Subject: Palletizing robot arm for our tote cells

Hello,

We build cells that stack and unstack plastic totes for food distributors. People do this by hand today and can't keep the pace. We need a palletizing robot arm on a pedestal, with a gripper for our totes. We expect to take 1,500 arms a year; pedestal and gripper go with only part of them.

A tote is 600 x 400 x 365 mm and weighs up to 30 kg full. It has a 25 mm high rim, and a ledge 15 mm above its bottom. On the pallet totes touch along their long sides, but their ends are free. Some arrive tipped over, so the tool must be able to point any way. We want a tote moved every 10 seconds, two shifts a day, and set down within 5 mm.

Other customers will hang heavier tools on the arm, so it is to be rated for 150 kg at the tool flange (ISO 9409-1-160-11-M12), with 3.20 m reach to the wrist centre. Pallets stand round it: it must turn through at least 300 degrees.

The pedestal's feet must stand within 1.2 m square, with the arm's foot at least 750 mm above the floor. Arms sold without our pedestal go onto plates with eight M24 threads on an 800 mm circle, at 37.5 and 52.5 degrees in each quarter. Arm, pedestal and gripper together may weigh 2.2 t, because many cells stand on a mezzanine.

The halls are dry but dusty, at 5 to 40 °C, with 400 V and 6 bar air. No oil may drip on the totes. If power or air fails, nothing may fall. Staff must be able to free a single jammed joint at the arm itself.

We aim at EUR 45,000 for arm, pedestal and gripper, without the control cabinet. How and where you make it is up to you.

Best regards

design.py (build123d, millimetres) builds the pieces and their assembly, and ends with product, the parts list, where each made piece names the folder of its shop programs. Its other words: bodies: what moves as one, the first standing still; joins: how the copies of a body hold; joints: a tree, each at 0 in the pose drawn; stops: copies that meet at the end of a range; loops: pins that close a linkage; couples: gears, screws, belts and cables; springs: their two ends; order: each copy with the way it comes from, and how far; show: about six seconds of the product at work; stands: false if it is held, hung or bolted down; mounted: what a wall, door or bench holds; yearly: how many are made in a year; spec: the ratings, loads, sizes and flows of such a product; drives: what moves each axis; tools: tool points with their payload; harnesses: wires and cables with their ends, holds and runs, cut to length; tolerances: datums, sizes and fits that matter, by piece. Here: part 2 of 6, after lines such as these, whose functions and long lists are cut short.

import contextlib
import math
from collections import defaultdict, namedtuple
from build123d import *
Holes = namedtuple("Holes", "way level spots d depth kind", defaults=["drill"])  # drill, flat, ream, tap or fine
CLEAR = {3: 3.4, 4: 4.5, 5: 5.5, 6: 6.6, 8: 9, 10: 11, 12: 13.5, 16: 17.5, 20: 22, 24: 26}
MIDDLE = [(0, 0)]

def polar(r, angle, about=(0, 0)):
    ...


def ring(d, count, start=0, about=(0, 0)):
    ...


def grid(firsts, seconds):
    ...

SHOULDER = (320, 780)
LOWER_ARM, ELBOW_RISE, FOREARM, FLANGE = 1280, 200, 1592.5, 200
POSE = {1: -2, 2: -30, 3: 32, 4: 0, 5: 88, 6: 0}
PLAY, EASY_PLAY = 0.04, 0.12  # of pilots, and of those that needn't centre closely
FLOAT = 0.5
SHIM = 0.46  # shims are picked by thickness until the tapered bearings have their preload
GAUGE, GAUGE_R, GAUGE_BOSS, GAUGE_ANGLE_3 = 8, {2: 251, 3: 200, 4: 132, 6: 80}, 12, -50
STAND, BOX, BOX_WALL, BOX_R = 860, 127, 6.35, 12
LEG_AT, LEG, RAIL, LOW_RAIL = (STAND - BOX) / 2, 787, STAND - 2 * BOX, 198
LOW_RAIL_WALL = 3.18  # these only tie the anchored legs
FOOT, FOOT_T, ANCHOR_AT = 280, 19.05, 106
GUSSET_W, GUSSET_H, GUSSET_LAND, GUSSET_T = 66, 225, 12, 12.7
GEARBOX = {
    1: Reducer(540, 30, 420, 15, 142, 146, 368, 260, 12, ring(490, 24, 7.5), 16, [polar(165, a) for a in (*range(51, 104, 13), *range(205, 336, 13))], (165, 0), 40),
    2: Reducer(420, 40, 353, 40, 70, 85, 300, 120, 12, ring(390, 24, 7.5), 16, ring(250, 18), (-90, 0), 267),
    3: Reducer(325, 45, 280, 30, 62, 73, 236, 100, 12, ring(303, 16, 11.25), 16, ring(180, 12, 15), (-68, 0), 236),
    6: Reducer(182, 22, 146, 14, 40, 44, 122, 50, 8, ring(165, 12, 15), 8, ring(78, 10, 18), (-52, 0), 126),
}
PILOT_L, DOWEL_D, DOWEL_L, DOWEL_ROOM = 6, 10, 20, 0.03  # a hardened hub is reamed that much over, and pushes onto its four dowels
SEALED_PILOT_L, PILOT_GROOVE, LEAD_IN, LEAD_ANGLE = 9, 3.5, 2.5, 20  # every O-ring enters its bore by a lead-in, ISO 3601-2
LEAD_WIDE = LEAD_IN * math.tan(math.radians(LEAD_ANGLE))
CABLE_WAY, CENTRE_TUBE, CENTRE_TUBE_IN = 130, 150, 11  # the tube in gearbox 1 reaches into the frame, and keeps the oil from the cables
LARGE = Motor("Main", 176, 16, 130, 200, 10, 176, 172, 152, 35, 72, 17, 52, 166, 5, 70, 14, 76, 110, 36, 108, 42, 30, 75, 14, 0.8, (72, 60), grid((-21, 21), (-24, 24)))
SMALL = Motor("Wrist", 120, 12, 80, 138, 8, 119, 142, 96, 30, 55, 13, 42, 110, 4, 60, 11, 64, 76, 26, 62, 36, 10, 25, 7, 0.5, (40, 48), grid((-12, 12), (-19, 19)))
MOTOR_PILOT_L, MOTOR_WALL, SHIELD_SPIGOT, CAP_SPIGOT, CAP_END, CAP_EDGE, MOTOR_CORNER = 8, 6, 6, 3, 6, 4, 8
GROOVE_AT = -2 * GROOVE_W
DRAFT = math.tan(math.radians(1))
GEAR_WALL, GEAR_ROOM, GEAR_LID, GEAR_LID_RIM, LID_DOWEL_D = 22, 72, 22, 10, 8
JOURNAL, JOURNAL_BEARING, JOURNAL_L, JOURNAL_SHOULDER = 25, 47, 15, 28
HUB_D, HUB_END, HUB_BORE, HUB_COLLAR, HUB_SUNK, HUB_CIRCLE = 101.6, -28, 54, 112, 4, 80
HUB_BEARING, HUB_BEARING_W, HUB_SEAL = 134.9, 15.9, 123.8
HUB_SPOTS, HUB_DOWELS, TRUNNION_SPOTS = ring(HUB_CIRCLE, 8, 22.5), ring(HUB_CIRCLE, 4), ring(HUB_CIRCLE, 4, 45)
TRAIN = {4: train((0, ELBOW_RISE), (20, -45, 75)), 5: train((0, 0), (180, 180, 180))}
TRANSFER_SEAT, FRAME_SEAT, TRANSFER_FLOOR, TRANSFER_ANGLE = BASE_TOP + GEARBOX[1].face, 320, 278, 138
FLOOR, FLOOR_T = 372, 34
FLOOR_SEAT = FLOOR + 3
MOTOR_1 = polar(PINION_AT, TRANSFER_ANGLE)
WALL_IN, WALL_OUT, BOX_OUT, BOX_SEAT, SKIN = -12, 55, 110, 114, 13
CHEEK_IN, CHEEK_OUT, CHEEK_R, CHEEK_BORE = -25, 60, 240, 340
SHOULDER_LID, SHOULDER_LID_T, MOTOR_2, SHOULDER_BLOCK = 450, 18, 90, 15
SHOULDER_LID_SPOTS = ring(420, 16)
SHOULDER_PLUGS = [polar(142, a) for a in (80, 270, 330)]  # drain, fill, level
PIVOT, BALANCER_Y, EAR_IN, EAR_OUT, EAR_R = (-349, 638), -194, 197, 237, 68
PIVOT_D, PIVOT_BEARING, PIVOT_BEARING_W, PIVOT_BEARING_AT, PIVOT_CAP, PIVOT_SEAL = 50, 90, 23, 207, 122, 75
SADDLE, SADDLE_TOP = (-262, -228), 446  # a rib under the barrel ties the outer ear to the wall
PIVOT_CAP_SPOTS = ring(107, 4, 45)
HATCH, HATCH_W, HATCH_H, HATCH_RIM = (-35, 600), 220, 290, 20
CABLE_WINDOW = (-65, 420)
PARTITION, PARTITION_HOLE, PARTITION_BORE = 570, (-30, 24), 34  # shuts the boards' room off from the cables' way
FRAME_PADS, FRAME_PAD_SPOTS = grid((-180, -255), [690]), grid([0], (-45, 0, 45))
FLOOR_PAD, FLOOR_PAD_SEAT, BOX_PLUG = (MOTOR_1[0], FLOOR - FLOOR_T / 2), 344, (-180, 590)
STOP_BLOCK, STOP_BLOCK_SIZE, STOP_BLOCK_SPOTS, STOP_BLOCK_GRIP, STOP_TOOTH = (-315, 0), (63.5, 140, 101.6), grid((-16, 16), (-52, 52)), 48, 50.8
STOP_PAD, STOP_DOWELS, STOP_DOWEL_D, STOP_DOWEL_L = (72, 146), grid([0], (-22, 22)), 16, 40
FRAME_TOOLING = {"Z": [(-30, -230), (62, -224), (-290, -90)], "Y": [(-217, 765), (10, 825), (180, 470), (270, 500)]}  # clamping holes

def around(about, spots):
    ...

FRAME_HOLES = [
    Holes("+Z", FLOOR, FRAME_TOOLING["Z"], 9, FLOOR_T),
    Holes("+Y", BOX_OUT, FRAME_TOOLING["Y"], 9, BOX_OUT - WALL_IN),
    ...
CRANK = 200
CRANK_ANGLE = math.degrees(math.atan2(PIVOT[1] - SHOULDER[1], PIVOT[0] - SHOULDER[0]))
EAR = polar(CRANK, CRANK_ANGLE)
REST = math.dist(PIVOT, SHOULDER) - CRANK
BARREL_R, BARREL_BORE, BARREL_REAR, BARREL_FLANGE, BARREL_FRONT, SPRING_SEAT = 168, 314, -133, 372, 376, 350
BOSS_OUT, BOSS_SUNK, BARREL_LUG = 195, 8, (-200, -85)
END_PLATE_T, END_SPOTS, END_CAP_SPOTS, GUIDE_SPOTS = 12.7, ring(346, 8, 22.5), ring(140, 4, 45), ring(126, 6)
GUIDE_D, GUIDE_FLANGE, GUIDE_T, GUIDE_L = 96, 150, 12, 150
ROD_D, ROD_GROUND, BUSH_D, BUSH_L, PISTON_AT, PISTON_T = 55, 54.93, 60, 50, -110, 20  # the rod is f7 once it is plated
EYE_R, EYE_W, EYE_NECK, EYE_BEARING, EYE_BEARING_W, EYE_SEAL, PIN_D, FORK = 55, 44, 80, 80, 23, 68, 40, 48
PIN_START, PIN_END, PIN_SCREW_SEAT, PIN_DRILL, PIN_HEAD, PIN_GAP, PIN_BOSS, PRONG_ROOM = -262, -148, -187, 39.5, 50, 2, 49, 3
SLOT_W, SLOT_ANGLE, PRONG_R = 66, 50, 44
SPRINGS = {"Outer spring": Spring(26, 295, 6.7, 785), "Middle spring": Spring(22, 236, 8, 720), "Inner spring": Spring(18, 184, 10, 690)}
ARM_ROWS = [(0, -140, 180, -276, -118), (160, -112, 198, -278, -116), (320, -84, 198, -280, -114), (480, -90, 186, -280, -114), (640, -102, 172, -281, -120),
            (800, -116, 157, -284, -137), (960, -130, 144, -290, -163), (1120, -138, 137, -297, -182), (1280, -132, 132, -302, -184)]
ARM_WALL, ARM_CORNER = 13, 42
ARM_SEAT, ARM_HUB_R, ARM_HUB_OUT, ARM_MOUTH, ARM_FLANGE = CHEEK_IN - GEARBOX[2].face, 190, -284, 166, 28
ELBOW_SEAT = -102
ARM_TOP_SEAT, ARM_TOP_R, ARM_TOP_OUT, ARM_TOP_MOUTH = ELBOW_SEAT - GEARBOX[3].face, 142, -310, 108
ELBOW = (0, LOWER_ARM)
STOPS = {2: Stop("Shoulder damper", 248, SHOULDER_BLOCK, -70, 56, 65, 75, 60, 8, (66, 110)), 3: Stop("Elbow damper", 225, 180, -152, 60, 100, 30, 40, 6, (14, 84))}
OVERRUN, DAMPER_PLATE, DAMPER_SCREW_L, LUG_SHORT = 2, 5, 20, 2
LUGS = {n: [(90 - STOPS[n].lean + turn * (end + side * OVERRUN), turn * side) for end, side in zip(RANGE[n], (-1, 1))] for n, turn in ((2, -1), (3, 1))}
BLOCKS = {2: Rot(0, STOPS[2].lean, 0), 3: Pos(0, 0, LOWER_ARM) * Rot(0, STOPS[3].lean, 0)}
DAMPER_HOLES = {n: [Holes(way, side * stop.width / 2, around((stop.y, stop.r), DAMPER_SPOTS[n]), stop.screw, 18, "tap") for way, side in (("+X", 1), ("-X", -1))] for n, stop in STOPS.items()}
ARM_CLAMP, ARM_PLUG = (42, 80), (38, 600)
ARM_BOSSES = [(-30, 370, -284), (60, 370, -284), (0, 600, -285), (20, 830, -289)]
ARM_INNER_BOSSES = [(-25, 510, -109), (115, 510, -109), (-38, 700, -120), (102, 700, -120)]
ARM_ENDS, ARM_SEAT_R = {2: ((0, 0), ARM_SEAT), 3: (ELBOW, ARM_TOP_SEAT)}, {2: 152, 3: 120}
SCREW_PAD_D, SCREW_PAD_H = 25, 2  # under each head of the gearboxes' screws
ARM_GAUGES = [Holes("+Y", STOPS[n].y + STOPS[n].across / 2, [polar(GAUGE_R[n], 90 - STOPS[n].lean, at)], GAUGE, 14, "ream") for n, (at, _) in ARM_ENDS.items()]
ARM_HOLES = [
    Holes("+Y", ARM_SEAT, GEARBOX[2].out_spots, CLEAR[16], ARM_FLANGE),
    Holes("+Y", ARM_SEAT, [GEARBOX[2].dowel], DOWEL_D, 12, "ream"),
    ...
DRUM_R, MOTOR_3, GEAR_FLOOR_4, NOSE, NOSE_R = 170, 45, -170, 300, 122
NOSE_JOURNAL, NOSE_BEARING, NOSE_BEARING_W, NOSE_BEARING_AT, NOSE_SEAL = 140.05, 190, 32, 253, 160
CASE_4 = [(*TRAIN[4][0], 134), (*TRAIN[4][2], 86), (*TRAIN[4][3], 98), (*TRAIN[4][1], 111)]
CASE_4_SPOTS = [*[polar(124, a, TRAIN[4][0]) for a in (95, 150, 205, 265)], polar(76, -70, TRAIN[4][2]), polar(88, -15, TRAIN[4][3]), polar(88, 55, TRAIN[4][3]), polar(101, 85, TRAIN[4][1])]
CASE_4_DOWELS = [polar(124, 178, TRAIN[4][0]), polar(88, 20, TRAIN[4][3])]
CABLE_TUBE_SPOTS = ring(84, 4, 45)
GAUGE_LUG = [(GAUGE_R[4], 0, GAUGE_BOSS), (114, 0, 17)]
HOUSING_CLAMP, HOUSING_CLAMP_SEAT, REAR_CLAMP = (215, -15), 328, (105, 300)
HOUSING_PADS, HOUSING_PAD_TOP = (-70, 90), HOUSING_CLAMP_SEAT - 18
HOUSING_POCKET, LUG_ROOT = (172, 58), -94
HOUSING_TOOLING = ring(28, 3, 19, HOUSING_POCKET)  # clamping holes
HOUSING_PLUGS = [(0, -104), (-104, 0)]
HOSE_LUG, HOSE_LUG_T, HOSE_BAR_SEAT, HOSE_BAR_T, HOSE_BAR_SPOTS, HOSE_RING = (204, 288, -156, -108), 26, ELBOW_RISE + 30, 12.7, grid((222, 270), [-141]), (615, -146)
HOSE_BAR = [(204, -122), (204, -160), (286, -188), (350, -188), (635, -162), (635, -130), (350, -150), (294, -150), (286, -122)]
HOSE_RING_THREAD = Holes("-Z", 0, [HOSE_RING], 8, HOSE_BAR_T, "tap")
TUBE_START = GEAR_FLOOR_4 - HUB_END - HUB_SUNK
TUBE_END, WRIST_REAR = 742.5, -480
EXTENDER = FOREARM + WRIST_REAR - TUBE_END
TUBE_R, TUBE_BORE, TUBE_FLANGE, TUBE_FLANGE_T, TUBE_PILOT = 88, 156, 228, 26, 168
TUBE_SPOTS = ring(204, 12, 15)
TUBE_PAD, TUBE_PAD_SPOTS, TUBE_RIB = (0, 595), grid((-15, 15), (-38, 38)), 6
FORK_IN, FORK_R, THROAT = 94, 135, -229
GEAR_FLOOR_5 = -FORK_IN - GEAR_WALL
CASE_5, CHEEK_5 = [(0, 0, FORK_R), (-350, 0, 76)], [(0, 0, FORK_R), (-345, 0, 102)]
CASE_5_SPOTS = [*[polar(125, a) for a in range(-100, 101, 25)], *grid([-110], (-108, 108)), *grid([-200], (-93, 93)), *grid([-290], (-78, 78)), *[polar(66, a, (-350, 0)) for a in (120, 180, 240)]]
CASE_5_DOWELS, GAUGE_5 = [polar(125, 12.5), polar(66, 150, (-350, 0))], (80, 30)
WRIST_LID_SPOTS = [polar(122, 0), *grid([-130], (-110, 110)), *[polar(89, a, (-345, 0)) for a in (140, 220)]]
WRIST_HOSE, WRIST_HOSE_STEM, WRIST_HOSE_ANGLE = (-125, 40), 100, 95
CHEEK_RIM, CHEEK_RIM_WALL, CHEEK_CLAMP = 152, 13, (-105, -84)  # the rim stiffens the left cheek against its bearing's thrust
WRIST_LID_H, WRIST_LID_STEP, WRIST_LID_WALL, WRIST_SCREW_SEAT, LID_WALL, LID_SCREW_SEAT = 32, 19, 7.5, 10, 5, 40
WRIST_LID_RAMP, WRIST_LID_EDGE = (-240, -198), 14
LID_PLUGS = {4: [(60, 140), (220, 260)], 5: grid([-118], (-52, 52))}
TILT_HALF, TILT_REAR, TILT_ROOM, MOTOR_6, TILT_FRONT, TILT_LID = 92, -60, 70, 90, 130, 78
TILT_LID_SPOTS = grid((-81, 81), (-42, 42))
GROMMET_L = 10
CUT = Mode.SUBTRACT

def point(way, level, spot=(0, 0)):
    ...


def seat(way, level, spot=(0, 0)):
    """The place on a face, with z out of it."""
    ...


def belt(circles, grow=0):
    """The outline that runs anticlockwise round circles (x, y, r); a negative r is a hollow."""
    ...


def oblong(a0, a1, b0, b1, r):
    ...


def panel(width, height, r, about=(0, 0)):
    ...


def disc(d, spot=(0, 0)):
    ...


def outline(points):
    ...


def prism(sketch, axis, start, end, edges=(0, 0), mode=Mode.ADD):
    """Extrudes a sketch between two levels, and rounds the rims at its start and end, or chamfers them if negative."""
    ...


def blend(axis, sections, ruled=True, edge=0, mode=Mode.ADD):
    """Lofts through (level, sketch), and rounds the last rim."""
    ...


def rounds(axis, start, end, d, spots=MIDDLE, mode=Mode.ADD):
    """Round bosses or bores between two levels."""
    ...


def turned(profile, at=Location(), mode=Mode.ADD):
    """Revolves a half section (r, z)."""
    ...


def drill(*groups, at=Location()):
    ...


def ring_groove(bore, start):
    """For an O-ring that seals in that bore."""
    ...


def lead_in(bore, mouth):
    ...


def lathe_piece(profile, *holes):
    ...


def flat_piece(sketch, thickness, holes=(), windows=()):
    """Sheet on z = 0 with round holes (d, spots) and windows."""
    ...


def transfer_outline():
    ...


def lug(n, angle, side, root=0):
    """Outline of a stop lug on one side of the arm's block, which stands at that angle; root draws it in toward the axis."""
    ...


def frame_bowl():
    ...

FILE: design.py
def frame_casting(stock=0):
    box, right, left = GEARBOX[2], BALANCER_Y - EAR_OUT, BALANCER_Y + EAR_OUT
    with BuildPart() as frame:
        # floor, with the seats of the transfer case, motor 1 and the stop block
        prism(belt([(0, 0, 208), (*MOTOR_1, 122), (-318, -45, 50), (-205, -160, 60)]), "Z", FLOOR - FLOOR_T, FLOOR, (-6, 6))
        add(frame_bowl())
        prism(Rot(0, 0, TRANSFER_ANGLE) * transfer_outline(), "Z", FRAME_SEAT - stock, FLOOR - 10)
        prism(panel(*STOP_PAD, 6, STOP_BLOCK), "Z", FRAME_SEAT - stock, FLOOR - 10)
        prism(panel(LARGE.side, LARGE.side, 18, MOTOR_1), "Z", FLOOR - 10, FLOOR_SEAT + stock)
        rounds("Z", FLOOR - 10, FLOOR_SEAT + stock, 28, GEARBOX[1].out_spots)
        prism(panel(72, 20, 4, FLOOR_PAD), "Y", FLOOR_PAD_SEAT - 26, FLOOR_PAD_SEAT)
        # wall, cheek and board box
        prism(belt([(-245, 385, 30), (212, 390, 40), (*SHOULDER, CHEEK_R), (-110, 1185, -345 - 5), (-225, 750, 50)]), "Y", WALL_IN, WALL_OUT, (8, 10))
        prism(oblong(-280, 88, FLOOR - 20, 800, 24), "Y", 10, BOX_OUT, (0, 10))
        prism(panel(HATCH_W, HATCH_H, 12, HATCH), "Y", BOX_OUT - 10, BOX_SEAT + stock)
        for pad in FRAME_PADS:
            prism(panel(28, 120, 13, pad), "Y", BOX_OUT - 5, BOX_SEAT + 4, (0, -2))
        prism(disc(46, BOX_PLUG), "Y", BOX_OUT - 5, BOX_SEAT, (0, -2))  # plug of the core's print
        rounds("Y", CHEEK_IN - stock, 0, box.flange + 4, [SHOULDER])
        rounds("Y", 0, CHEEK_OUT + stock, SHOULDER_LID, [SHOULDER])
        lifting_eye = polar(CHEEK_R + 8, 85, SHOULDER)
        prism(belt([(*lifting_eye, 34), (*polar(CHEEK_R - 40, 100, SHOULDER), 30)]), "Y", 8, 38, (-3, -3))
        prism(belt([(*polar(r, 90 - SHOULDER_BLOCK, SHOULDER), GAUGE_BOSS) for r in (GAUGE_R[2], CHEEK_R - 8)]), "Y", CHEEK_IN + 1, 10)
        # rib and ears of the balancer's pivots
        prism(outline([(WALL_IN + 10, FLOOR - 12), (WALL_IN + 10, 540), (-120, SADDLE_TOP, 150), (-275, SADDLE_TOP, 150), (-395, 526), (-358, 440), (-290, 385), (-236, FLOOR - 6)]), "X", *SADDLE, (-5, -5))
        prism(disc(2 * EAR_R, PIVOT), "Y", right + 3, BALANCER_Y - EAR_IN, (-2, -2))
        prism(belt([(*PIVOT, EAR_R), (-240, 620, 105)]), "Y", BALANCER_Y + EAR_IN, left - 3, (-3, -3))
        rounds("Y", right - stock, right + 10, PIVOT_CAP, [PIVOT])
        rounds("Y", left - 10, left + stock, PIVOT_CAP, [PIVOT])
        for place in LUGS[2]:
            prism(Pos(SHOULDER) * lug(2, *place), "Y", STOPS[2].y - STOPS[2].across / 2 + LUG_SHORT, 40)
        rounds("Y", 0, 50, 36, [lifting_eye], CUT)
        # rooms and windows
        with BuildPart(mode=CUT):
            prism(oblong(-265, 73, FLOOR + 14, 785, 16), "Y", WALL_IN + SKIN, BOX_OUT - SKIN, (-4, -4))
            prism(oblong(-280, 88, WALL_IN, BOX_OUT, 1), "Z", PARTITION - GROMMET_L, PARTITION, mode=CUT)
            prism(oblong(-150, 88, 450, PARTITION - 1, 8), "Y", 44, BOX_OUT, mode=CUT)
            prism(oblong(-140, 64, 460, PARTITION + 20, 8), "Y", 52, BOX_OUT - SKIN)
            prism(panel(26, 60, 12, (FRAME_TOOLING["Y"][0][0], FRAME_TOOLING["Y"][0][1] + 17)), "Y", WALL_IN, BOX_OUT, mode=CUT)  # rib round a clamping hole
        prism(panel(HATCH_W - 2 * HATCH_RIM, HATCH_H - 2 * HATCH_RIM, 10, HATCH), "Y", 60, BOX_SEAT + 9, mode=CUT)
        prism(panel(84, 46, 22, CABLE_WINDOW), "Y", 60, BOX_SEAT, mode=CUT)
        prism(oblong(-72, 135, FLOOR + 2, PARTITION - GROMMET_L, 30), "Y", WALL_IN - 1, 40, mode=CUT)
        prism(belt([(205, 410, 20), (345, 520, 15), (170, 555, 20), (170, 410, 20)]), "Y", WALL_IN + 20, WALL_OUT + 1, (8, 0), CUT)
        rounds("Z", FRAME_SEAT - 9, FLOOR + 40, CABLE_WAY, mode=CUT)
        turned([(90, FRAME_SEAT - 9), (128, FRAME_SEAT - 9), (126, FLOOR - 28, 6), (92, FLOOR - 28, 6)], mode=CUT)  # air room over the oil
        rounds("Z", PARTITION - GROMMET_L, PARTITION, PARTITION_BORE, [PARTITION_HOLE], CUT)
        # seats
        rounds("Z", FRAME_SEAT - 9, FRAME_SEAT + CENTRE_TUBE_IN + 1 - stock, CENTRE_TUBE - 2 * stock, mode=CUT)
        rounds("Z", FRAME_SEAT - 9, FLOOR + 9, 100, [MOTOR_1], CUT)
        rounds("Z", FLOOR_SEAT - MOTOR_PILOT_L - 1 + stock, FLOOR + 9, LARGE.pilot - 2 * stock, [MOTOR_1], CUT)
        rounds("Y", CHEEK_IN - 9, CHEEK_OUT + 9, CHEEK_BORE - 12, [SHOULDER], CUT)
        rounds("Y", CHEEK_IN - 9, CHEEK_IN + box.spigot + 1 - stock, box.body - 2 * stock, [SHOULDER], CUT)
        rounds("Y", CHEEK_OUT - MOTOR_PILOT_L - 1 + stock, CHEEK_OUT + 9, CHEEK_BORE - 2 * stock, [SHOULDER], CUT)
        for side in (-1, 1):
            rounds("Y", BALANCER_Y + side * (EAR_IN - 1), BALANCER_Y + side * (EAR_OUT + 9), PIVOT_SEAL - 2 * stock, [PIVOT], CUT)
            rounds("Y", BALANCER_Y + side * (PIVOT_BEARING_AT - FLOAT + stock), BALANCER_Y + side * (EAR_OUT + 9), PIVOT_BEARING - 2 * stock, [PIVOT], CUT)
    return frame.part


def make_frame():
    with BuildPart() as frame:
        add(frame_casting())
        lead_in(CENTRE_TUBE, seat("-Z", FRAME_SEAT))
        lead_in(LARGE.pilot, seat("+Z", FLOOR_SEAT, MOTOR_1))
        lead_in(GEARBOX[2].body, seat("-Y", CHEEK_IN, SHOULDER))
        lead_in(CHEEK_BORE, seat("+Y", CHEEK_OUT, SHOULDER))
        drill(*FRAME_HOLES)
    return frame.part


def lower_arm_casting(stock=0, bore_stock=0, boss_stock=0):
    sections = lambda wall: [(z, oblong(x0 + wall, x1 - wall, y0 + wall, y1 - wall, ARM_CORNER - wall)) for z, x0, x1, y0, y1 in ARM_ROWS]
    at_block = lambda n, width, height: Pos(0, BLOCKS[n].position.Z) * Rot(0, 0, -STOPS[n].lean) * panel(width, height, 3, (0, STOPS[n].r))
    floor, top_floor = [level - ARM_FLANGE + SCREW_PAD_H for _, level in ARM_ENDS.values()]
    with BuildPart() as arm:
        blend("Z", sections(0), ruled=False)
        for x, z, y in ARM_BOSSES:
            rounds("Y", y, y + 10, 28, [(x, z)])
        for x, z, y in ARM_INNER_BOSSES[:2]:
            rounds("Y", y - 12, y, 28, [(x, z)])
        add(Solid.extrude(Plane((17, -138, 830), x_dir=(1, 0, 0), z_dir=(0, 1, 0.165)) * panel(150, 150, 16), (0, -10, 0)))  # pad for the rating plate
        for (n, stop), wall in zip(STOPS.items(), (-120, -184)):
            prism(at_block(n, stop.width, stop.length), "Y", wall, stop.y + stop.across / 2)
        prism(panel(170, 30, 14, (32, 700)), "Y", -134, -120)  # pad for a cable guide
        prism(disc(100, ARM_PLUG), "Y", -134, -114, (0, 3))  # ring round the sunk plug of the core's print
        turned([(0, ARM_HUB_OUT), (ARM_HUB_R - 4, ARM_HUB_OUT, 10), (ARM_HUB_R + 2, ARM_SEAT - 3, 8), (ARM_SEAT_R[2], ARM_SEAT - 3), (ARM_SEAT_R[2], ARM_SEAT + stock), (0, ARM_SEAT + stock)], seat("+Y", 0))
        turned([(0, ARM_TOP_OUT), (ARM_TOP_R, ARM_TOP_OUT, 14), (ARM_TOP_R, ARM_TOP_SEAT - 3, 8), (ARM_SEAT_R[3], ARM_TOP_SEAT - 3), (ARM_SEAT_R[3], ARM_TOP_SEAT + stock), (0, ARM_TOP_SEAT + stock)], seat("+Y", 0, ELBOW))
        with BuildPart(mode=CUT):  # the core
            blend("Z", sections(ARM_WALL), ruled=False)
            rounds("Y", floor, 0, 2 * ARM_MOUTH + 20, mode=CUT)
            rounds("Y", top_floor, 0, 2 * ARM_TOP_MOUTH + 20, [ELBOW], CUT)
            rounds("Y", -138, 0, 104, [ARM_PLUG], CUT)
            for n, crest, width in zip(STOPS, (-168, -200), (24, 72)):  # ribs behind the blocks
                prism(at_block(n, 500, width), "Y", crest, 0, mode=CUT)
        turned([(0, ARM_HUB_OUT), (ARM_MOUTH + 4, ARM_HUB_OUT), (ARM_MOUTH, ARM_HUB_OUT + 4), (ARM_MOUTH - 6, floor), (0, floor)], seat("+Y", 0), CUT)
        rounds("Y", ARM_TOP_OUT, top_floor, 2 * ARM_TOP_MOUTH, [ELBOW], CUT)
        prism(disc(84, ARM_PLUG), "Y", -126, -100, (3, 0), CUT)
        # fork for the balancer's eye, in a slot of the hub
        prism(outline([(0, 0), *[polar(300, CRANK_ANGLE + a) for a in (-SLOT_ANGLE, 0, SLOT_ANGLE)]]), "Y", BALANCER_Y - SLOT_W / 2, BALANCER_Y + SLOT_W / 2, mode=CUT)
        for angle in (-SLOT_ANGLE, SLOT_ANGLE):
            add(Solid.make_cylinder(SLOT_W / 2, 300, Plane((0, BALANCER_Y, 0), x_dir=(0, 1, 0), z_dir=point("Y", 0, polar(1, CRANK_ANGLE + angle)))), mode=CUT)
        prong = belt([(*EAR, PRONG_R), (*polar(176, CRANK_ANGLE + 28), 10), (*polar(176, CRANK_ANGLE - 28), 10)]) + disc(2 * PRONG_R, EAR)
        prism(prong - disc(2 * (CRANK - PRONG_R + 1)), "Y", PIN_START, BALANCER_Y - FORK / 2 - PRONG_ROOM)
        prism(prong, "Y", BALANCER_Y + FORK / 2 + PRONG_ROOM, ARM_SEAT - 4)
        rounds("Y", BALANCER_Y + FORK / 2 - boss_stock, PIN_END, PIN_BOSS, [EAR])
        rounds("Y", ARM_HUB_OUT, PIN_START, PIN_HEAD + 6, [EAR], CUT)
        rounds("Y", PIN_START, BALANCER_Y, PIN_HEAD - 2 * bore_stock, [EAR], CUT)
        for n, (at, level) in ARM_ENDS.items():
            rounds("Y", level - ARM_FLANGE - stock, level, SCREW_PAD_D, around(at, GEARBOX[n].out_spots))
            rounds("Y", level - ARM_FLANGE, 0, GEARBOX[n].pilot - 2 * bore_stock, [at], CUT)
    return arm.part


def make_lower_arm():
    with BuildPart() as arm:
        add(lower_arm_casting())
        rounds("Y", BALANCER_Y, PIN_END, PIN_D, [EAR], CUT)
        turned([(0, 0), (PIN_DRILL / 2, 0), (0, 0.3 * PIN_DRILL)], seat("+Y", PIN_END, EAR), CUT)  # the drill's point
        drill(*ARM_HOLES, *ARM_GAUGES)
        for n, at in BLOCKS.items():
            drill(*DAMPER_HOLES[n], at=at)
    return arm.part


def train_seats(axis, floor, spots, stock):
    """Bearing seats in a gear room's floor, which looks toward minus, and the motor's pilot behind it."""
    output, second, first, motor = spots
    rounds(axis, floor - 1, floor + JOURNAL_L - stock, HUB_BEARING - 2 * stock, [output], CUT)
    rounds(axis, floor, floor + GEAR_WALL + 1, HUB_SEAL - 2 * stock, [output], CUT)
    rounds(axis, floor - 1, floor + GEAR_WALL + 4, 66, [motor], CUT)
    rounds(axis, floor + GEAR_WALL - MOTOR_PILOT_L - 1 + stock, floor + GEAR_WALL + 4, SMALL.pilot - 2 * stock, [motor], CUT)
    if not stock:
        rounds(axis, floor, floor + JOURNAL_L, JOURNAL_BEARING, [second, first], CUT)
        rounds(axis, floor, floor + JOURNAL_L + 1, JOURNAL_BEARING - 8, [second, first], CUT)


HOUSING_HOLES = [
    Holes("-Y", LUG_ROOT, HOUSING_TOOLING, 9, 32),
    Holes("-Y", ELBOW_SEAT, GEARBOX[3].case_spots, 12, 28, "tap"),
    Holes("+Y", MOTOR_3, ring(LARGE.circle, 4, 45), 10, 17, "tap"),
    Holes("+Y", MOTOR_3, HOUSING_PLUGS, 16, 24, "fine"),
    Holes("-X", GEAR_FLOOR_4 - GEAR_ROOM, CASE_4_SPOTS, 8, 18, "tap"),
    Holes("-X", GEAR_FLOOR_4 - GEAR_ROOM, CASE_4_DOWELS, LID_DOWEL_D, DOWEL_L / 2, "ream"),
    Holes("-Y", ELBOW_SEAT + 4, [polar(GAUGE_R[3], GAUGE_ANGLE_3 - 90)], GAUGE, 28, "ream"),
    Holes("+X", NOSE - 4, [(GAUGE_R[4], ELBOW_RISE)], GAUGE, 24, "ream"),
    Holes("+X", GEAR_FLOOR_4 + GEAR_WALL, ring(SMALL.circle, 4, 45, TRAIN[4][3]), 8, GEAR_WALL, "tap"),
    Holes("+Z", HOSE_BAR_SEAT, HOSE_BAR_SPOTS, 10, HOSE_LUG_T, "tap"),
    Holes("+Z", HOUSING_CLAMP_SEAT, [HOUSING_CLAMP], 8, 14, "tap"),
    Holes("+Z", HOUSING_PAD_TOP, grid(HOUSING_PADS, (-45, 45)), 12, 18, "tap"),  # for an extra load
]


def arm_housing_casting(stock=0):
    box, axis_4, lid = GEARBOX[3], seat("+X", 0, TRAIN[4][0]), GEAR_FLOOR_4 - GEAR_ROOM
    oil_room = lambda r: (disc(2 * r) - panel(400, 100, 1, (0, 150))).face()
    with BuildPart() as housing:
        turned([(0, ELBOW_SEAT - stock), (DRUM_R, ELBOW_SEAT - stock), (DRUM_R, -25, 30), (132, MOTOR_3 - 4, 12), (0, MOTOR_3 - 4)], seat("+Y", 0))
        for angle in range(-150, -29, 20):  # ribs under the drum
            prism(disc(22, polar(DRUM_R - 3, angle)), "Y", ELBOW_SEAT + 4, -30, (-3, -6))
        prism(Rot(0, 0, GAUGE_ANGLE_3) * belt([(0, -GAUGE_R[3], GAUGE_BOSS), (0, 4 - DRUM_R, 15)]), "Y", ELBOW_SEAT + 4, ELBOW_SEAT + 32)
        prism(Pos(0, ELBOW_RISE) * belt(GAUGE_LUG), "X", NOSE - 28, NOSE - 4)
        prism(panel(LARGE.side, LARGE.side, 18), "Y", 10, MOTOR_3 + stock)
        rounds("Y", 10, MOTOR_3 + stock, 36, HOUSING_PLUGS)
        turned([(0, GEAR_FLOOR_4), (100, GEAR_FLOOR_4), (100, 150, 60), (NOSE_R, 215, 60), (NOSE_R, NOSE - 3, 6), (108, NOSE - 3), (108, NOSE + stock), (0, NOSE + stock)], axis_4)
        prism(belt([(10, 10, 140), (235, 130, 45), (-125, 125, 40)]), "Y", -82, 30, (16, 16))
        prism(belt(CASE_4), "X", lid - stock, GEAR_FLOOR_4 + GEAR_WALL - 2, (0, 6))
        prism(panel(SMALL.side, SMALL.side, 11, TRAIN[4][3]), "X", GEAR_FLOOR_4, GEAR_FLOOR_4 + GEAR_WALL + stock)
        rounds("Z", 280, HOUSING_CLAMP_SEAT, 32, [HOUSING_CLAMP])
        prism(oblong(*HOSE_LUG, 12), "Z", HOSE_BAR_SEAT - HOSE_LUG_T, HOSE_BAR_SEAT, (4, 0))
        for x in HOUSING_PADS:
            prism(panel(34, 126, 16, (x, 0)), "Z", 250, HOUSING_PAD_TOP, (0, -2))
        for place in LUGS[3]:
            prism(lug(3, *place, root=70), "Y", LUG_ROOT, -45)
            prism(lug(3, *place), "Y", STOPS[3].y - STOPS[3].across / 2 + LUG_SHORT, LUG_ROOT)
        # oil room of axis 3, bore of axis 4 and its gear room
        blend("Y", [(y, oil_room(r)) for y, r in ((ELBOW_SEAT - 9, 134), (-62, 134), (-56, 141), (-20, 141), (MOTOR_3 - 24, 120))], mode=CUT)
        rounds("Y", MOTOR_3 - 32, MOTOR_3 - 20, 26, ring(LARGE.circle, 4, 45))  # bosses keep the motor's threads out of the oil
        rounds("Y", 0, MOTOR_3 + 9, 104, mode=CUT)
        prism(disc(60, HOUSING_POCKET), "Y", -62, MOTOR_3, (-5, 0), CUT)
        rounds("Y", ELBOW_SEAT - 9, ELBOW_SEAT + box.spigot + 1 - stock, box.body - 2 * stock, mode=CUT)
        rounds("Y", MOTOR_3 - MOTOR_PILOT_L - 1 + stock, MOTOR_3 + 9, LARGE.pilot - 2 * stock, mode=CUT)
        turned([(0, GEAR_FLOOR_4 + GEAR_WALL), (84, GEAR_FLOOR_4 + GEAR_WALL, 12), (84, -65), (80, -45), (80, 45), (84, 65), (84, 150), (101, 212), (101, NOSE_BEARING_AT - 16, 6), (86, NOSE_BEARING_AT - 14), (86, NOSE), (0, NOSE)], axis_4, CUT)
        rounds("X", NOSE_BEARING_AT + stock, NOSE + 9, NOSE_BEARING - 2 * stock, TRAIN[4][:1], CUT)
        prism(belt(CASE_4, -20), "X", lid - 9, GEAR_FLOOR_4, (0, 3), CUT)
        train_seats("X", GEAR_FLOOR_4, TRAIN[4], stock)
    return housing.part


def make_arm_housing():
    with BuildPart() as housing:
        add(arm_housing_casting())
        lead_in(GEARBOX[3].body, seat("-Y", ELBOW_SEAT))
        lead_in(LARGE.pilot, seat("+Y", MOTOR_3))
        lead_in(SMALL.pilot, seat("+X", GEAR_FLOOR_4 + GEAR_WALL, TRAIN[4][3]))
        drill(*HOUSING_HOLES)
    return housing.part


def make_hose_bar():
    return flat_piece(outline([(*spot, 8) for spot in HOSE_BAR]), HOSE_BAR_T, [(CLEAR[10], HOSE_BAR_SPOTS), (HOSE_RING_THREAD.d, HOSE_RING_THREAD.spots)])


WRIST_GROMMET = 36
WRIST_HOLES = [
    Holes("-Y", GEAR_FLOOR_5 - GEAR_ROOM, CASE_5_SPOTS, 8, 18, "tap"),
    Holes("-Y", GEAR_FLOOR_5 - GEAR_ROOM, CASE_5_DOWELS, LID_DOWEL_D, DOWEL_L / 2, "ream"),
    Holes("+Y", -GEAR_FLOOR_5, [GAUGE_5], GAUGE, GEAR_WALL, "ream"),
    Holes("+Y", CHEEK_RIM, WRIST_LID_SPOTS, 6, 13, "tap"),
    Holes("+Y", -GEAR_FLOOR_5, [CHEEK_CLAMP], 8, 13, "tap"),
    Holes("+Y", -FORK_IN, ring(SMALL.circle, 4, 45, TRAIN[5][3]), 8, GEAR_WALL, "tap"),
    Holes("-X", WRIST_REAR, TUBE_SPOTS, 12, 27, "tap"),
    Holes("-X", WRIST_REAR + PILOT_L + 1, MIDDLE, WRIST_GROMMET, GROMMET_L, "flat"),
]


def wrist_housing_casting(stock=0):
    lid = GEAR_FLOOR_5 - GEAR_ROOM
    with BuildPart() as wrist:
        prism(disc(TUBE_FLANGE), "X", WRIST_REAR - stock, WRIST_REAR + 40, (0, 6))
        blend("X", [(WRIST_REAR + 30, panel(206, 206, 100)), (-400, panel(216, 206, 76)), (-330, panel(222, 210, 50)), (THROAT, panel(222, 214, 40))], ruled=False, edge=14)
        prism(belt(CASE_5), "Y", lid - stock, -FORK_IN, (0, 12))
        prism(belt(CHEEK_5), "Y", FORK_IN, CHEEK_RIM + stock, (18, 0))
        prism(disc(200, CHEEK_5[1][:2]), "Y", 40, -GEAR_FLOOR_5 - 4, (40, 0))
        # room of the cable's loop, motor room, cable way and gear room
        prism((belt(CHEEK_5, -CHEEK_RIM_WALL) - [disc(22, spot) for spot in WRIST_LID_SPOTS]).face(), "Y", -GEAR_FLOOR_5, CHEEK_RIM + 9, mode=CUT)
        prism(belt([(-271, -49, 33), (-271, 49, 33), (-337, 49, 33), (-385, 0, 40), (-337, -49, 33)]), "Y", -FORK_IN - 2, -GEAR_FLOOR_5 + 9, mode=CUT)
        prism(disc(156), "X", WRIST_REAR + PILOT_L + 1 + GROMMET_L, -340, (12, 0), CUT)
        prism(disc(174), "X", WRIST_REAR + 42, -330, (8, 8), CUT)
        prism(belt(CASE_5, -20), "Y", lid - 9, GEAR_FLOOR_5, (0, 3), CUT)
        prism(panel(SMALL.side - 4, SMALL.side - 4, 11, TRAIN[5][3]), "Y", -FORK_IN - 4, -FORK_IN + stock)
        train_seats("Y", GEAR_FLOOR_5, TRAIN[5], stock)
        rounds("Y", -GEAR_FLOOR_5 - JOURNAL_L + stock, -GEAR_FLOOR_5 + 9, HUB_BEARING - 2 * stock, mode=CUT)
        rounds("Y", FORK_IN, -GEAR_FLOOR_5, HUB_SEAL - 2 * stock, mode=CUT)
        rounds("X", WRIST_REAR - 9, WRIST_REAR + PILOT_L + 1 - stock, TUBE_PILOT - 2 * stock, mode=CUT)
    return wrist.part


def make_wrist_housing():
    with BuildPart() as wrist:
        add(wrist_housing_casting())
        lead_in(SMALL.pilot, seat("+Y", -FORK_IN, TRAIN[5][3]))
        drill(*WRIST_HOLES)
    return wrist.part

TILT_HOLES = [
    Holes("+X", TILT_FRONT, GEARBOX[6].case_spots, 8, 16, "tap"),
    Holes("-X", TILT_REAR, TILT_LID_SPOTS, 6, 13, "tap"),
    Holes("-X", MOTOR_6, ring(SMALL.circle, 4, 45), 8, 15, "tap"),  # the drill's point stays 4 short of the oil room
    Holes("-Y", HUB_SUNK - TILT_HALF, HUB_SPOTS, 10, 18, "tap"),
    Holes("+Y", TILT_HALF - HUB_SUNK, TRUNNION_SPOTS, 10, 18, "tap"),
    Holes("-Y", HUB_SUNK - TILT_HALF, HUB_DOWELS, DOWEL_D, 11, "ream"),
    Holes("+Y", TILT_HALF - 2, [GAUGE_5], GAUGE, 10, "ream"),
    Holes("+X", TILT_FRONT, [(0, GAUGE_R[6])], GAUGE, 8, "ream"),
]
TILT_SECTION = (2 * TILT_HALF - 4, 160, 26)
TILT_PLUG, TILT_PLUG_SEAT = [(107, 0)], GEARBOX[6].flange / 2 - 2
TILT_OIL_WAYS = [(Holes(way, side * (TILT_PLUG_SEAT + 2), TILT_PLUG, 24, 2, "flat"), Holes(way, side * TILT_PLUG_SEAT, TILT_PLUG, 16, 11, "fine"), Holes(way, side * TILT_PLUG_SEAT, TILT_PLUG, 7, 50))
                 for way, side in (("+Z", 1), ("-Z", -1))]  # fill and drain of gearbox 6


def tilt_housing_casting(stock=0):
    box = GEARBOX[6]
    with BuildPart() as tilt:
        prism(panel(*TILT_SECTION), "X", TILT_REAR - stock, MOTOR_6 + 17, (0, 16))
        prism(disc(box.flange), "X", MOTOR_6 - 5, TILT_FRONT + stock, (10, 0))
        rounds("Y", -TILT_HALF - stock, TILT_HALF + stock, HUB_COLLAR)
        prism(panel(2 * TILT_ROOM, 2 * TILT_ROOM, 33), "X", TILT_REAR - 9, MOTOR_6 + 2, mode=CUT)
        prism(panel(SMALL.side - 4, SMALL.side - 4, 11), "X", MOTOR_6 - stock, MOTOR_6 + 4)
        rounds("X", MOTOR_6 - 9, TILT_FRONT + 9, SMALL.pilot - 2 * stock, mode=CUT)
        rounds("X", TILT_FRONT - box.spigot - 1 + stock, TILT_FRONT + 9, box.body - 2 * stock, mode=CUT)
        prism(oblong(TILT_REAR - 20, 10, -17, 17, 5) + oblong(TILT_REAR - 20, -38, -34, 34, 5), "Y", 0, 83, mode=CUT)  # cable channel with room for fingers
        rounds("Y", -TILT_HALF - 9, TILT_HALF + 9, HUB_BORE, mode=CUT)
        for side in (-1, 1):
            rounds("Y", side * (TILT_HALF - HUB_SUNK + stock), side * (TILT_HALF + 9), HUB_D + EASY_PLAY - 2 * stock, mode=CUT)
    return tilt.part


def make_tilt_housing():
    with BuildPart() as tilt:
        add(tilt_housing_casting())
        lead_in(GEARBOX[6].body, seat("+X", TILT_FRONT))
        lead_in(SMALL.pilot, seat("-X", MOTOR_6))
        drill(*TILT_HOLES)
        for holes in zip(*TILT_OIL_WAYS):
            drill(*holes)
    return tilt.part


# The forearm's two lengths lie along their own z.
TUBE_HOLES = [
    Holes("-Z", TUBE_START + HUB_SUNK, HUB_SPOTS, 10, 21, "tap"),
    Holes("+Z", TUBE_END, TUBE_SPOTS, CLEAR[12], TUBE_FLANGE_T),
    Holes("-Z", TUBE_START + HUB_SUNK, HUB_DOWELS, DOWEL_D, 11, "ream"),
    Holes("-Z", NOSE + 3, [(GAUGE_R[4], 0)], GAUGE, 21, "ream"),
    Holes("+X", TUBE_R + TUBE_RIB + 4, around(TUBE_PAD, TUBE_PAD_SPOTS), 8, 12, "tap"),  # for an extra load
]
EXTENDER_HOLES = [Holes("-Z", 0, TUBE_SPOTS, 12, 30, "tap"), Holes("+Z", EXTENDER, TUBE_SPOTS, CLEAR[12], TUBE_FLANGE_T),
                  *[Holes(way, side * (TUBE_R + TUBE_RIB + 3), [(0, EXTENDER / 2)], 6, 10, "tap") for way, side in (("+X", 1), ("-X", -1), ("+Y", 1), ("-Y", -1))]]  # for hose holders


def front_flange(end, s):
    """Flange and spigot at the front of tube and extender, with stock s."""
    back, pilot = end - TUBE_FLANGE_T - s, (TUBE_PILOT - PLAY) / 2 + s
    return [(TUBE_R, back, 3), (TUBE_FLANGE / 2 + s, back, -1), (TUBE_FLANGE / 2 + s, end + s, -1), (pilot, end + s), (pilot, end + PILOT_L + s, -1), (TUBE_BORE / 2, end + PILOT_L + s)]


def tube_profile(s=0):
    shoulder, recess = NOSE_BEARING_AT + NOSE_BEARING_W - s, (HUB_D + PLAY) / 2 - s
    return [(HUB_BORE / 2, TUBE_START + HUB_SUNK - s), (recess, TUBE_START + HUB_SUNK - s), (recess, TUBE_START - s, -0.5), (59, TUBE_START - s), (59, 190, 20), (66, 230), (66, NOSE_BEARING_AT - 2 - s),
            (NOSE_JOURNAL / 2 + s, NOSE_BEARING_AT - 2 - s, -1), (NOSE_JOURNAL / 2 + s, shoulder), (NOSE_SEAL / 2 + s, shoulder, -1), (NOSE_SEAL / 2 + s, NOSE + 3 - s), (112, NOSE + 3 - s),
            (112, NOSE + 26, 8), (98, NOSE + 50, 40), (TUBE_R, 520, 200), *front_flange(TUBE_END, s), (TUBE_BORE / 2, 380, 40), (46, 250, 40), (46, TUBE_START + 50, 10), (HUB_BORE / 2, TUBE_START + 36)]


def tube_casting(stock=0):
    with BuildPart() as tube:
        turned(tube_profile(stock))
        prism(belt(GAUGE_LUG), "Z", NOSE + 3 - stock, NOSE + 24)
        prism(oblong(-8, 8, 400, TUBE_PAD[1], 7), "X", TUBE_R - 6, TUBE_R + TUBE_RIB + 2, (0, 3))
        prism(panel(54, 102, 10, TUBE_PAD), "X", TUBE_R - 8, TUBE_R + TUBE_RIB + 4, (0, -2))
    return tube.part


def make_forearm_tube():
    with BuildPart() as tube:
        add(tube_casting())
        drill(*TUBE_HOLES)
    return tube.part


def extender_profile(s=0):
    return [(TUBE_BORE / 2, PILOT_L + 1 - s), (TUBE_PILOT / 2 - s, PILOT_L + 1 - s), (TUBE_PILOT / 2 - s, -s, -1), (TUBE_FLANGE / 2 + s, -s, -1), (TUBE_FLANGE / 2 + s, 30, -1 - s), (TUBE_R, 30, 5), *front_flange(EXTENDER, s)]


def extender_casting(stock=0):
    with BuildPart() as extender:
        turned(extender_profile(stock))
        for boss in EXTENDER_HOLES[2:]:  # a rib with a boss along each side
            axis, side = boss.way[1], math.copysign(1, boss.level)
            prism(panel(16, EXTENDER - 110, 7, (0, EXTENDER / 2 - 10)), axis, side * (TUBE_R - 6), side * (TUBE_R + TUBE_RIB), (0, 3))
            rounds(axis, side * (TUBE_R - 6), boss.level, 20, boss.spots)
        turned([(TUBE_R - 1, 120), (TUBE_R + 3, 122, 2), (TUBE_R + 3, 130, 2), (TUBE_R - 1, 132)])  # and one round it
    return extender.part


def make_extender():
    with BuildPart() as extender:
        add(extender_casting())
        drill(*EXTENDER_HOLES)
    return extender.part


# ================================================================ covers
SHOULDER_COVER_TOP = MOTOR_2 - CHEEK_OUT
SHOULDER_COVER_HOLES = [Holes("+Z", SHOULDER_LID_T, SHOULDER_LID_SPOTS, CLEAR[10], SHOULDER_LID_T), Holes("+Z", SHOULDER_COVER_TOP, ring(LARGE.circle, 4, 45), 10, 22, "tap"), Holes("+Z", SHOULDER_LID_T, SHOULDER_PLUGS, 16, 16, "fine")]


def shoulder_cover_profile(s=0):
    top, spigot = SHOULDER_COVER_TOP + s, (CHEEK_BORE - PLAY) / 2 + s
    return [(LARGE.pilot / 2 - s, -5), (114, -5, 4), (122, 4, 4), (156, 4, 3), (158, -PILOT_L), (158, -MOTOR_PILOT_L - s), (spigot, -MOTOR_PILOT_L - s, -1), (spigot, -s), (SHOULDER_LID / 2, -s),
            (SHOULDER_LID / 2, SHOULDER_LID_T + s, -1 - s), (128 + s, SHOULDER_LID_T + s), (120 + s, top), (LARGE.pilot / 2 + LEAD_WIDE - s, top), (LARGE.pilot / 2 - s, top - LEAD_IN)]


def make_shoulder_cover():
    with BuildPart() as cover:
        turned(shoulder_cover_profile())
        ring_groove(CHEEK_BORE, GROOVE_AT)
        drill(*SHOULDER_COVER_HOLES)
    return cover.part


GEAR_COVERS = {4: ("X", GEAR_FLOOR_4 - GEAR_ROOM, CASE_4, CASE_4_SPOTS), 5: ("Y", GEAR_FLOOR_5 - GEAR_ROOM, CASE_5, CASE_5_SPOTS)}
LID_DOWELS = {n: Holes("+" + GEAR_COVERS[n][0], GEAR_COVERS[n][1], spots, LID_DOWEL_D, GEAR_LID_RIM, "ream") for n, spots in ((4, CASE_4_DOWELS), (5, CASE_5_DOWELS))}


def gear_cover_holes(n):
    axis, face, _, spots = GEAR_COVERS[n]
    holes = [Holes("-" + axis, face - GEAR_LID, spots, 15, GEAR_LID - GEAR_LID_RIM, "flat"), Holes("-" + axis, face - GEAR_LID_RIM, spots, CLEAR[8], GEAR_LID_RIM), Holes("-" + axis, face - GEAR_LID, LID_PLUGS[n], 16, GEAR_LID, "fine")]
    if n == 4:
        holes += [Holes("-X", face - GEAR_LID, around(TRAIN[4][0], CABLE_TUBE_SPOTS), 6, 14, "tap"), Holes("-X", face - GEAR_LID, [REAR_CLAMP], 8, 13, "tap")]
    return holes


def gear_cover_casting(n, stock=0):
    axis, face, case, _ = GEAR_COVERS[n]
    with BuildPart() as cover:
        blend(axis, [(face - rise, belt(case, -2 * DRAFT * rise)) for rise in (-stock, GEAR_LID_RIM)])
        blend(axis, [(face - GEAR_LID_RIM, belt(case, -19)), (face - GEAR_LID, belt(case, -25))], edge=4)
        if n == 4 and not stock:
            rounds(axis, face, face - GEAR_LID, HUB_BORE, TRAIN[4][:1], CUT)
        if n == 5:
            turned([(0, 0), (96, 0), (90, 6, 4), (0, 6)], seat("-Y", face - GEAR_LID))
            blend(axis, [(face - GEAR_LID - rise, belt([(-160, -42, 14), (-160, 42, 14), (-345, 0, 22)], -rise)) for rise in (0, 3)])
            turned([(0, -4), (92, -4), (86, 18, 6), (0, 18)], seat("-Y", face), CUT)
        if not stock:
            rounds(axis, face, face - JOURNAL_L - SHIM, JOURNAL_BEARING, TRAIN[n][1:3], CUT)
            rounds(axis, face, face - JOURNAL_L - SHIM - 1, JOURNAL_BEARING - 8, TRAIN[n][1:3], CUT)
    return cover.part


def make_gear_cover(n):
    with BuildPart() as cover:
        add(gear_cover_casting(n))
        if n == 4:
            lead_in(HUB_BORE, seat("-X", GEAR_COVERS[4][1] - GEAR_LID, TRAIN[4][0]))
        drill(*gear_cover_holes(n)[1:], LID_DOWELS[n])
    return cover.part


WRIST_COVER_HOLES = [Holes("+Z", WRIST_LID_H, WRIST_LID_SPOTS, 12, WRIST_LID_H - WRIST_SCREW_SEAT, "flat"), Holes("+Z", WRIST_SCREW_SEAT, WRIST_LID_SPOTS, CLEAR[6], WRIST_SCREW_SEAT),
                     Holes("+Z", WRIST_LID_H, [WRIST_HOSE], 8, 11, "tap")]


def wrist_cover_form(wall):
    """Low at the rear, with a ramp up to the crown over the fork."""
    (foot, head), low, high = WRIST_LID_RAMP, WRIST_LID_STEP - wall, WRIST_LID_H - wall
    with BuildPart() as form:
        extrude(Pos(0, 0, -4) * belt(CHEEK_5, -wall), high + 4, taper=3)
        prism(outline([(-460, low), (foot, low, 60), (head, high, 60), (head + 20, high), (head + 20, high + 9), (-460, high + 9)]), "Y", -FORK_R, FORK_R, mode=CUT)
        fillet(form.edges().filter_by_position(Axis.Z, low - 0.1, high + 0.1).filter_by(Axis.Y, reverse=True), WRIST_LID_EDGE - wall)
    return form.part


def wrist_cover_casting(stock=0):
    with BuildPart() as cover:
        add(wrist_cover_form(0))
        with BuildPart(mode=CUT):
            add(wrist_cover_form(WRIST_LID_WALL))
            turned([(0, -11), (9, -11), (14, 0), (0, 0)], seat("+Z", WRIST_LID_H, WRIST_HOSE), CUT)
            for spot in WRIST_LID_SPOTS:
                turned([(0, -4), (11, -4), (12.5, WRIST_LID_H), (0, WRIST_LID_H)], seat("+Z", 0, spot), CUT)
        split(bisect_by=Plane.XY.offset(-stock))
    return cover.part


def make_wrist_cover():
    with BuildPart() as cover:
        add(wrist_cover_casting())
        drill(*WRIST_COVER_HOLES)
    return cover.part


TILT_COVER_HOLES = [Holes("+Z", TILT_LID, TILT_LID_SPOTS, 11, TILT_LID - LID_SCREW_SEAT, "flat"), Holes("+Z", LID_SCREW_SEAT, TILT_LID_SPOTS, CLEAR[6], LID_SCREW_SEAT)]


def tilt_cover_casting(stock=0):
    section = lambda less: panel(TILT_SECTION[0] - 2 * less, TILT_SECTION[1] - 2 * less, TILT_SECTION[2] - less)
    with BuildPart() as cover:
        blend("Z", [(-4, section(0)), (TILT_LID, section(1.5))], edge=16)
        with BuildPart(mode=CUT):
            blend("Z", [(-4, section(LID_WALL)), (TILT_LID - LID_WALL, section(LID_WALL + 2))], edge=11)
            for spot in TILT_LID_SPOTS:
                turned([(0, -4), (8, -4), (10, TILT_LID), (0, TILT_LID)], seat("+Z", 0, spot), CUT)
        split(bisect_by=Plane.XY.offset(-stock))
    return cover.part


def make_tilt_cover():
    with BuildPart() as cover:
        add(tilt_cover_casting())
        drill(*TILT_COVER_HOLES)
    return cover.part


# ================================================================ balancer
BARREL_HOLES = [Holes("-Z", BARREL_REAR, END_SPOTS, 10, 20, "tap"), Holes("+Z", BARREL_FRONT, GUIDE_SPOTS, 8, 16, "tap"),
                Holes("+Y", BOSS_OUT - BOSS_SUNK, MIDDLE, 16, 31, "tap"), Holes("-Y", BOSS_SUNK - BOSS_OUT, MIDDLE, 16, 31, "tap")]


def barrel_profile(s=0):
    return [(BARREL_BORE / 2, BARREL_REAR - s), (BARREL_FLANGE / 2, BARREL_REAR - s), (BARREL_FLANGE / 2, BARREL_REAR + 30, 6), (BARREL_R, BARREL_REAR + 42, 8), (BARREL_R, BARREL_FRONT - 10, 22),
            (128, BARREL_FRONT - 10, 3), (122, BARREL_FRONT - 3, 3), (82, BARREL_FRONT - 3), (82, BARREL_FRONT + s), (GUIDE_D / 2 - s, BARREL_FRONT + s, -1), (GUIDE_D / 2 - s, SPRING_SEAT), (BARREL_BORE / 2, SPRING_SEAT, 4)]


def barrel_casting(stock=0):
    with BuildPart() as barrel:
        turned(barrel_profile(stock))
        for way in ("+Y", "-Y"):
            turned([(0, BARREL_BORE / 2 + 1), (52, BARREL_BORE / 2 + 1), (42 - stock / 4, BOSS_OUT + stock), (0, BOSS_OUT + stock)], seat(way, 0))
        prism(belt([(*BARREL_LUG, 22), (-BARREL_R - 4, BARREL_LUG[1] - 20, 10), (-BARREL_R, BARREL_LUG[1] + 30, 10)]) - disc(20, BARREL_LUG), "Y", -12, 12)  # lifting lug
        if not stock:
            drill(Holes("+Y", BOSS_OUT, MIDDLE, PIVOT_D, BOSS_SUNK, "flat"), Holes("-Y", -BOSS_OUT, MIDDLE, PIVOT_D, BOSS_SUNK, "flat"))
    return barrel.part


def make_balancer_housing():
    with BuildPart() as barrel:
        add(barrel_casting())
        drill(*BARREL_HOLES)
    return barrel.part


def make_end_plate():
    return flat_piece(disc(BARREL_FLANGE), END_PLATE_T, [(CLEAR[10], END_SPOTS), (100, MIDDLE), (6, END_CAP_SPOTS)])


END_CAP = [(0, 12), (48, 12), (52, 0), (78, 0, -0.5), (78, 6, -1), (62, 6), (56, 17, 3), (0, 17)]
END_CAP_HOLES = Holes("+Z", 6, END_CAP_SPOTS, CLEAR[6], 6)
ROD_END, ROD_SHOULDER = PISTON_AT + 13, round(REST) - EYE_NECK
SHANK_D, SHANK_L, ROD_FLATS, ROD_FLATS_L = 36, 50, 50, 14  # the eye's shank is drawn tight against the rod's end, with a spanner on the flats
PISTON_D, PISTON_RIM, PISTON_STEP, SPRING_PLAY = 298, 10, 5, 4  # each spring stands on a step of its own, and the next step centres it
SPRING_START = {name: PISTON_AT - PISTON_T + PISTON_RIM + k * PISTON_STEP for k, name in enumerate(SPRINGS)}
PISTON_STEPS = [((spring.outer - SPRING_PLAY) / 2 - spring.wire, SPRING_START[name] + rise, edge) for name, spring in SPRINGS.items() for rise, edge in ((0, 2), (PISTON_STEP, -1))]
PISTON = [(CLEAR[20] / 2, PISTON_AT - PISTON_T), (PISTON_D / 2, PISTON_AT - PISTON_T, -2), (PISTON_D / 2, SPRING_START["Outer spring"], -1), *PISTON_STEPS,
          (46, SPRING_START["Inner spring"] + PISTON_STEP, 4), (42, PISTON_AT + 25), ((ROD_D + PLAY) / 2, PISTON_AT + 25, -1), ((ROD_D + PLAY) / 2, ROD_END), (CLEAR[20] / 2, ROD_END)]
ROD = [(0, ROD_END), (ROD_GROUND / 2, ROD_END, -1), (ROD_GROUND / 2, ROD_SHOULDER, -1.5), (0, ROD_SHOULDER)]
ROD_HOLES = [Holes("-Z", ROD_END, MIDDLE, 20, 32, "tap"), Holes("+Z", ROD_SHOULDER, MIDDLE, SHANK_D, SHANK_L + 3, "fine")]
RELIEF_D, RELIEF_W = 33.7, 4  # DIN 76, for M36x1.5
GUIDE = [(BUSH_D / 2, GUIDE_T - GUIDE_L, -1), (38, GUIDE_T - GUIDE_L, -1), (42, -32), ((GUIDE_D - EASY_PLAY) / 2, -26), ((GUIDE_D - EASY_PLAY) / 2, 0), (GUIDE_FLANGE / 2, 0), (GUIDE_FLANGE / 2, GUIDE_T, -2), (BUSH_D / 2, GUIDE_T, -1)]
GUIDE_HOLES = Holes("+Z", GUIDE_T, GUIDE_SPOTS, CLEAR[8], GUIDE_T)
EYE_OUTLINE = [(0, 0, EYE_R), (-74, 52, -30), (3 - EYE_NECK, 18, 3), (3 - EYE_NECK, -18, 3), (-74, -52, -30)]
SHANK = [(0, -EYE_NECK - SHANK_L), (SHANK_D / 2, -EYE_NECK - SHANK_L, -1.5), (SHANK_D / 2, -EYE_NECK)]
NIPPLE_HOLE = Holes("+X", EYE_R + 1, MIDDLE, 6, EYE_R + 2 - EYE_BEARING / 2, "tap")
PIN_L, PIN_HEAD_L = PIN_END - PIN_START - PIN_GAP, BALANCER_Y - FORK / 2 - PIN_START
PIN_SEATS = [(PIN_D - 0.02, -PIN_L, -PIN_HEAD_L), (PIN_HEAD - 0.02, -PIN_HEAD_L, 0)]
PIVOT_COLLAR = PIVOT_BEARING_AT + PIVOT_BEARING_W
PIVOT_SHAFT = [(CLEAR[16] / 2, BOSS_OUT - BOSS_SUNK + FLOAT), (PIVOT_D / 2 - 0.06, BOSS_OUT - BOSS_SUNK + FLOAT, -1), (PIVOT_D / 2 - 0.06, PIVOT_BEARING_AT - 3), (PIVOT_D / 2, PIVOT_BEARING_AT - 2), (PIVOT_D / 2, PIVOT_COLLAR),
               (30, PIVOT_COLLAR, -0.5), (30, PIVOT_COLLAR + 8, -1), (CLEAR[16] / 2, PIVOT_COLLAR + 8)]
PIVOT_LID = [(0, 19), (18, 19), (39, 3), (39, PIVOT_COLLAR - EAR_OUT + FLOAT), ((PIVOT_BEARING - PLAY) / 2, PIVOT_COLLAR - EAR_OUT + FLOAT, -1), ((PIVOT_BEARING - PLAY) / 2, 0), (PIVOT_CAP / 2, 0), (PIVOT_CAP / 2, 8, -1), (44, 8), (26, 23, 4), (0, 23)]
PIVOT_LID_HOLES = Holes("+Z", 8, PIVOT_CAP_SPOTS, CLEAR[6], 8)


def sleeve(bore, outside, length, chamfer=0.5):
    return [(bore / 2, 0, -chamfer), (outside / 2, 0, -chamfer), (outside / 2, length, -chamfer), (bore / 2, length, -chamfer)]


EYE_RING = sleeve(EYE_SEAL, EYE_BEARING + 0.05, (EYE_W - EYE_BEARING_W) / 2)
EYE_SPACER = sleeve(PIN_D + 0.1, 50, (FORK - EYE_BEARING_W) / 2)
PIVOT_SPACER = sleeve(PIVOT_D + 0.1, 60, PIVOT_BEARING_AT - BOSS_OUT)


def make_end_cap():
    return lathe_piece(END_CAP, END_CAP_HOLES)


def make_piston():
    return lathe_piece(PISTON)


def make_piston_rod():
    with BuildPart() as rod:
        turned(ROD)
        for side in (-1, 1):
            prism(panel(10, ROD_D, 1, (side * (ROD_FLATS / 2 + 5), 0)), "Z", ROD_SHOULDER - ROD_FLATS_L, ROD_SHOULDER, mode=CUT)
        drill(*ROD_HOLES)
    return rod.part


def make_rod_guide():
    return lathe_piece(GUIDE, GUIDE_HOLES)


def eye_casting(stock=0):
    with BuildPart() as eye:
        prism(belt(EYE_OUTLINE) - disc(EYE_SEAL - 2 * stock), "Z", -EYE_W / 2 - stock, EYE_W / 2 + stock)
        rounds("X", EYE_R - 5, NIPPLE_HOLE.level, 16)
        if stock:
            rounds("X", -EYE_NECK - SHANK_L - stock, -EYE_NECK, SHANK_D + 2 * stock)
            prism(panel(40, EYE_W + 2 * stock, 0.5), "X", -EYE_NECK - stock, -EYE_NECK)
    return eye.part


def make_rod_eye():
    with BuildPart() as eye:
        add(eye_casting())
        rounds("Z", -EYE_BEARING_W / 2, EYE_W / 2, EYE_BEARING, mode=CUT)
        turned([*SHANK, (0, -EYE_NECK)], seat("+X", 0))
        turned(sleeve(RELIEF_D, SHANK_D + 2, RELIEF_W, 0), seat("-X", -EYE_NECK), CUT)
        drill(NIPPLE_HOLE)
    return eye.part


def make_eye_ring():
    return lathe_piece(EYE_RING)


def make_eye_spacer():
    return lathe_piece(EYE_SPACER)


def pin_profile(s=0):
    (shank, head), floor = [d / 2 + s for d, *_ in PIN_SEATS], PIN_START - PIN_SCREW_SEAT
    return [(CLEAR[16] / 2, -PIN_L), (shank, -PIN_L, -1 - s), (shank, -PIN_HEAD_L), (head, -PIN_HEAD_L, -0.5 - s), (head, 0, -1 - s), (13, 0, -0.5), (13, floor), (CLEAR[16] / 2, floor)]


def make_eye_pin():
    return lathe_piece(pin_profile())


def make_pivot_shaft():
    return lathe_piece(PIVOT_SHAFT)


def make_pivot_spacer():
    return lathe_piece(PIVOT_SPACER)


def make_pivot_cap():
    return lathe_piece(PIVOT_LID, PIVOT_LID_HOLES)


EAR_NOW = polar(CRANK, CRANK_ANGLE - POSE[2], SHOULDER)
STROKE = math.dist(PIVOT, EAR_NOW) - ROD_SHOULDER - EYE_NECK


def fitted_length(name):
    return SPRING_SEAT - SPRING_START[name] - STROKE


def make_spring(name):
    """Drawn as the tube that its coils fill; their ends are ground flat"""
    spring = SPRINGS[name]
    return lathe_piece(sleeve(spring.outer - 2 * spring.wire, spring.outer, fitted_length(name), 0))


# ================================================================ pedestal and the base's fittings
LEG_VENT, RAIL_VENT = Holes("-X", -BOX / 2, [(0, 70)], 6, BOX_WALL + 1), Holes("-Y", -BOX / 2, [(0, RAIL / 2)], 6, BOX_WALL + 1)


def box_section(length, vent, wall=BOX_WALL):
    with BuildPart() as tube:
        with BuildSketch():
            RectangleRounded(BOX, BOX, BOX_R)
            RectangleRounded(BOX - 2 * wall, BOX - 2 * wall, BOX_R - wall, mode=CUT)
        extrude(amount=length)
        drill(vent)
    return tube.part


def make_leg():
    return box_section(LEG, LEG_VENT)


def make_rail():
    return box_section(RAIL, RAIL_VENT)


def make_low_rail():
    return box_section(RAIL, RAIL_VENT, LOW_RAIL_WALL)


ANCHOR_SPOTS = grid((-ANCHOR_AT, ANCHOR_AT), (-ANCHOR_AT, ANCHOR_AT))


def make_foot_plate():
    return flat_piece(panel(FOOT, FOOT, 10), FOOT_T, [(22, ANCHOR_SPOTS)])


def make_gusset():
    return flat_piece(outline([(0, 0, -10), (GUSSET_W, 0), (GUSSET_W, GUSSET_LAND), (GUSSET_LAND, GUSSET_H), (0, GUSSET_H)]), GUSSET_T)
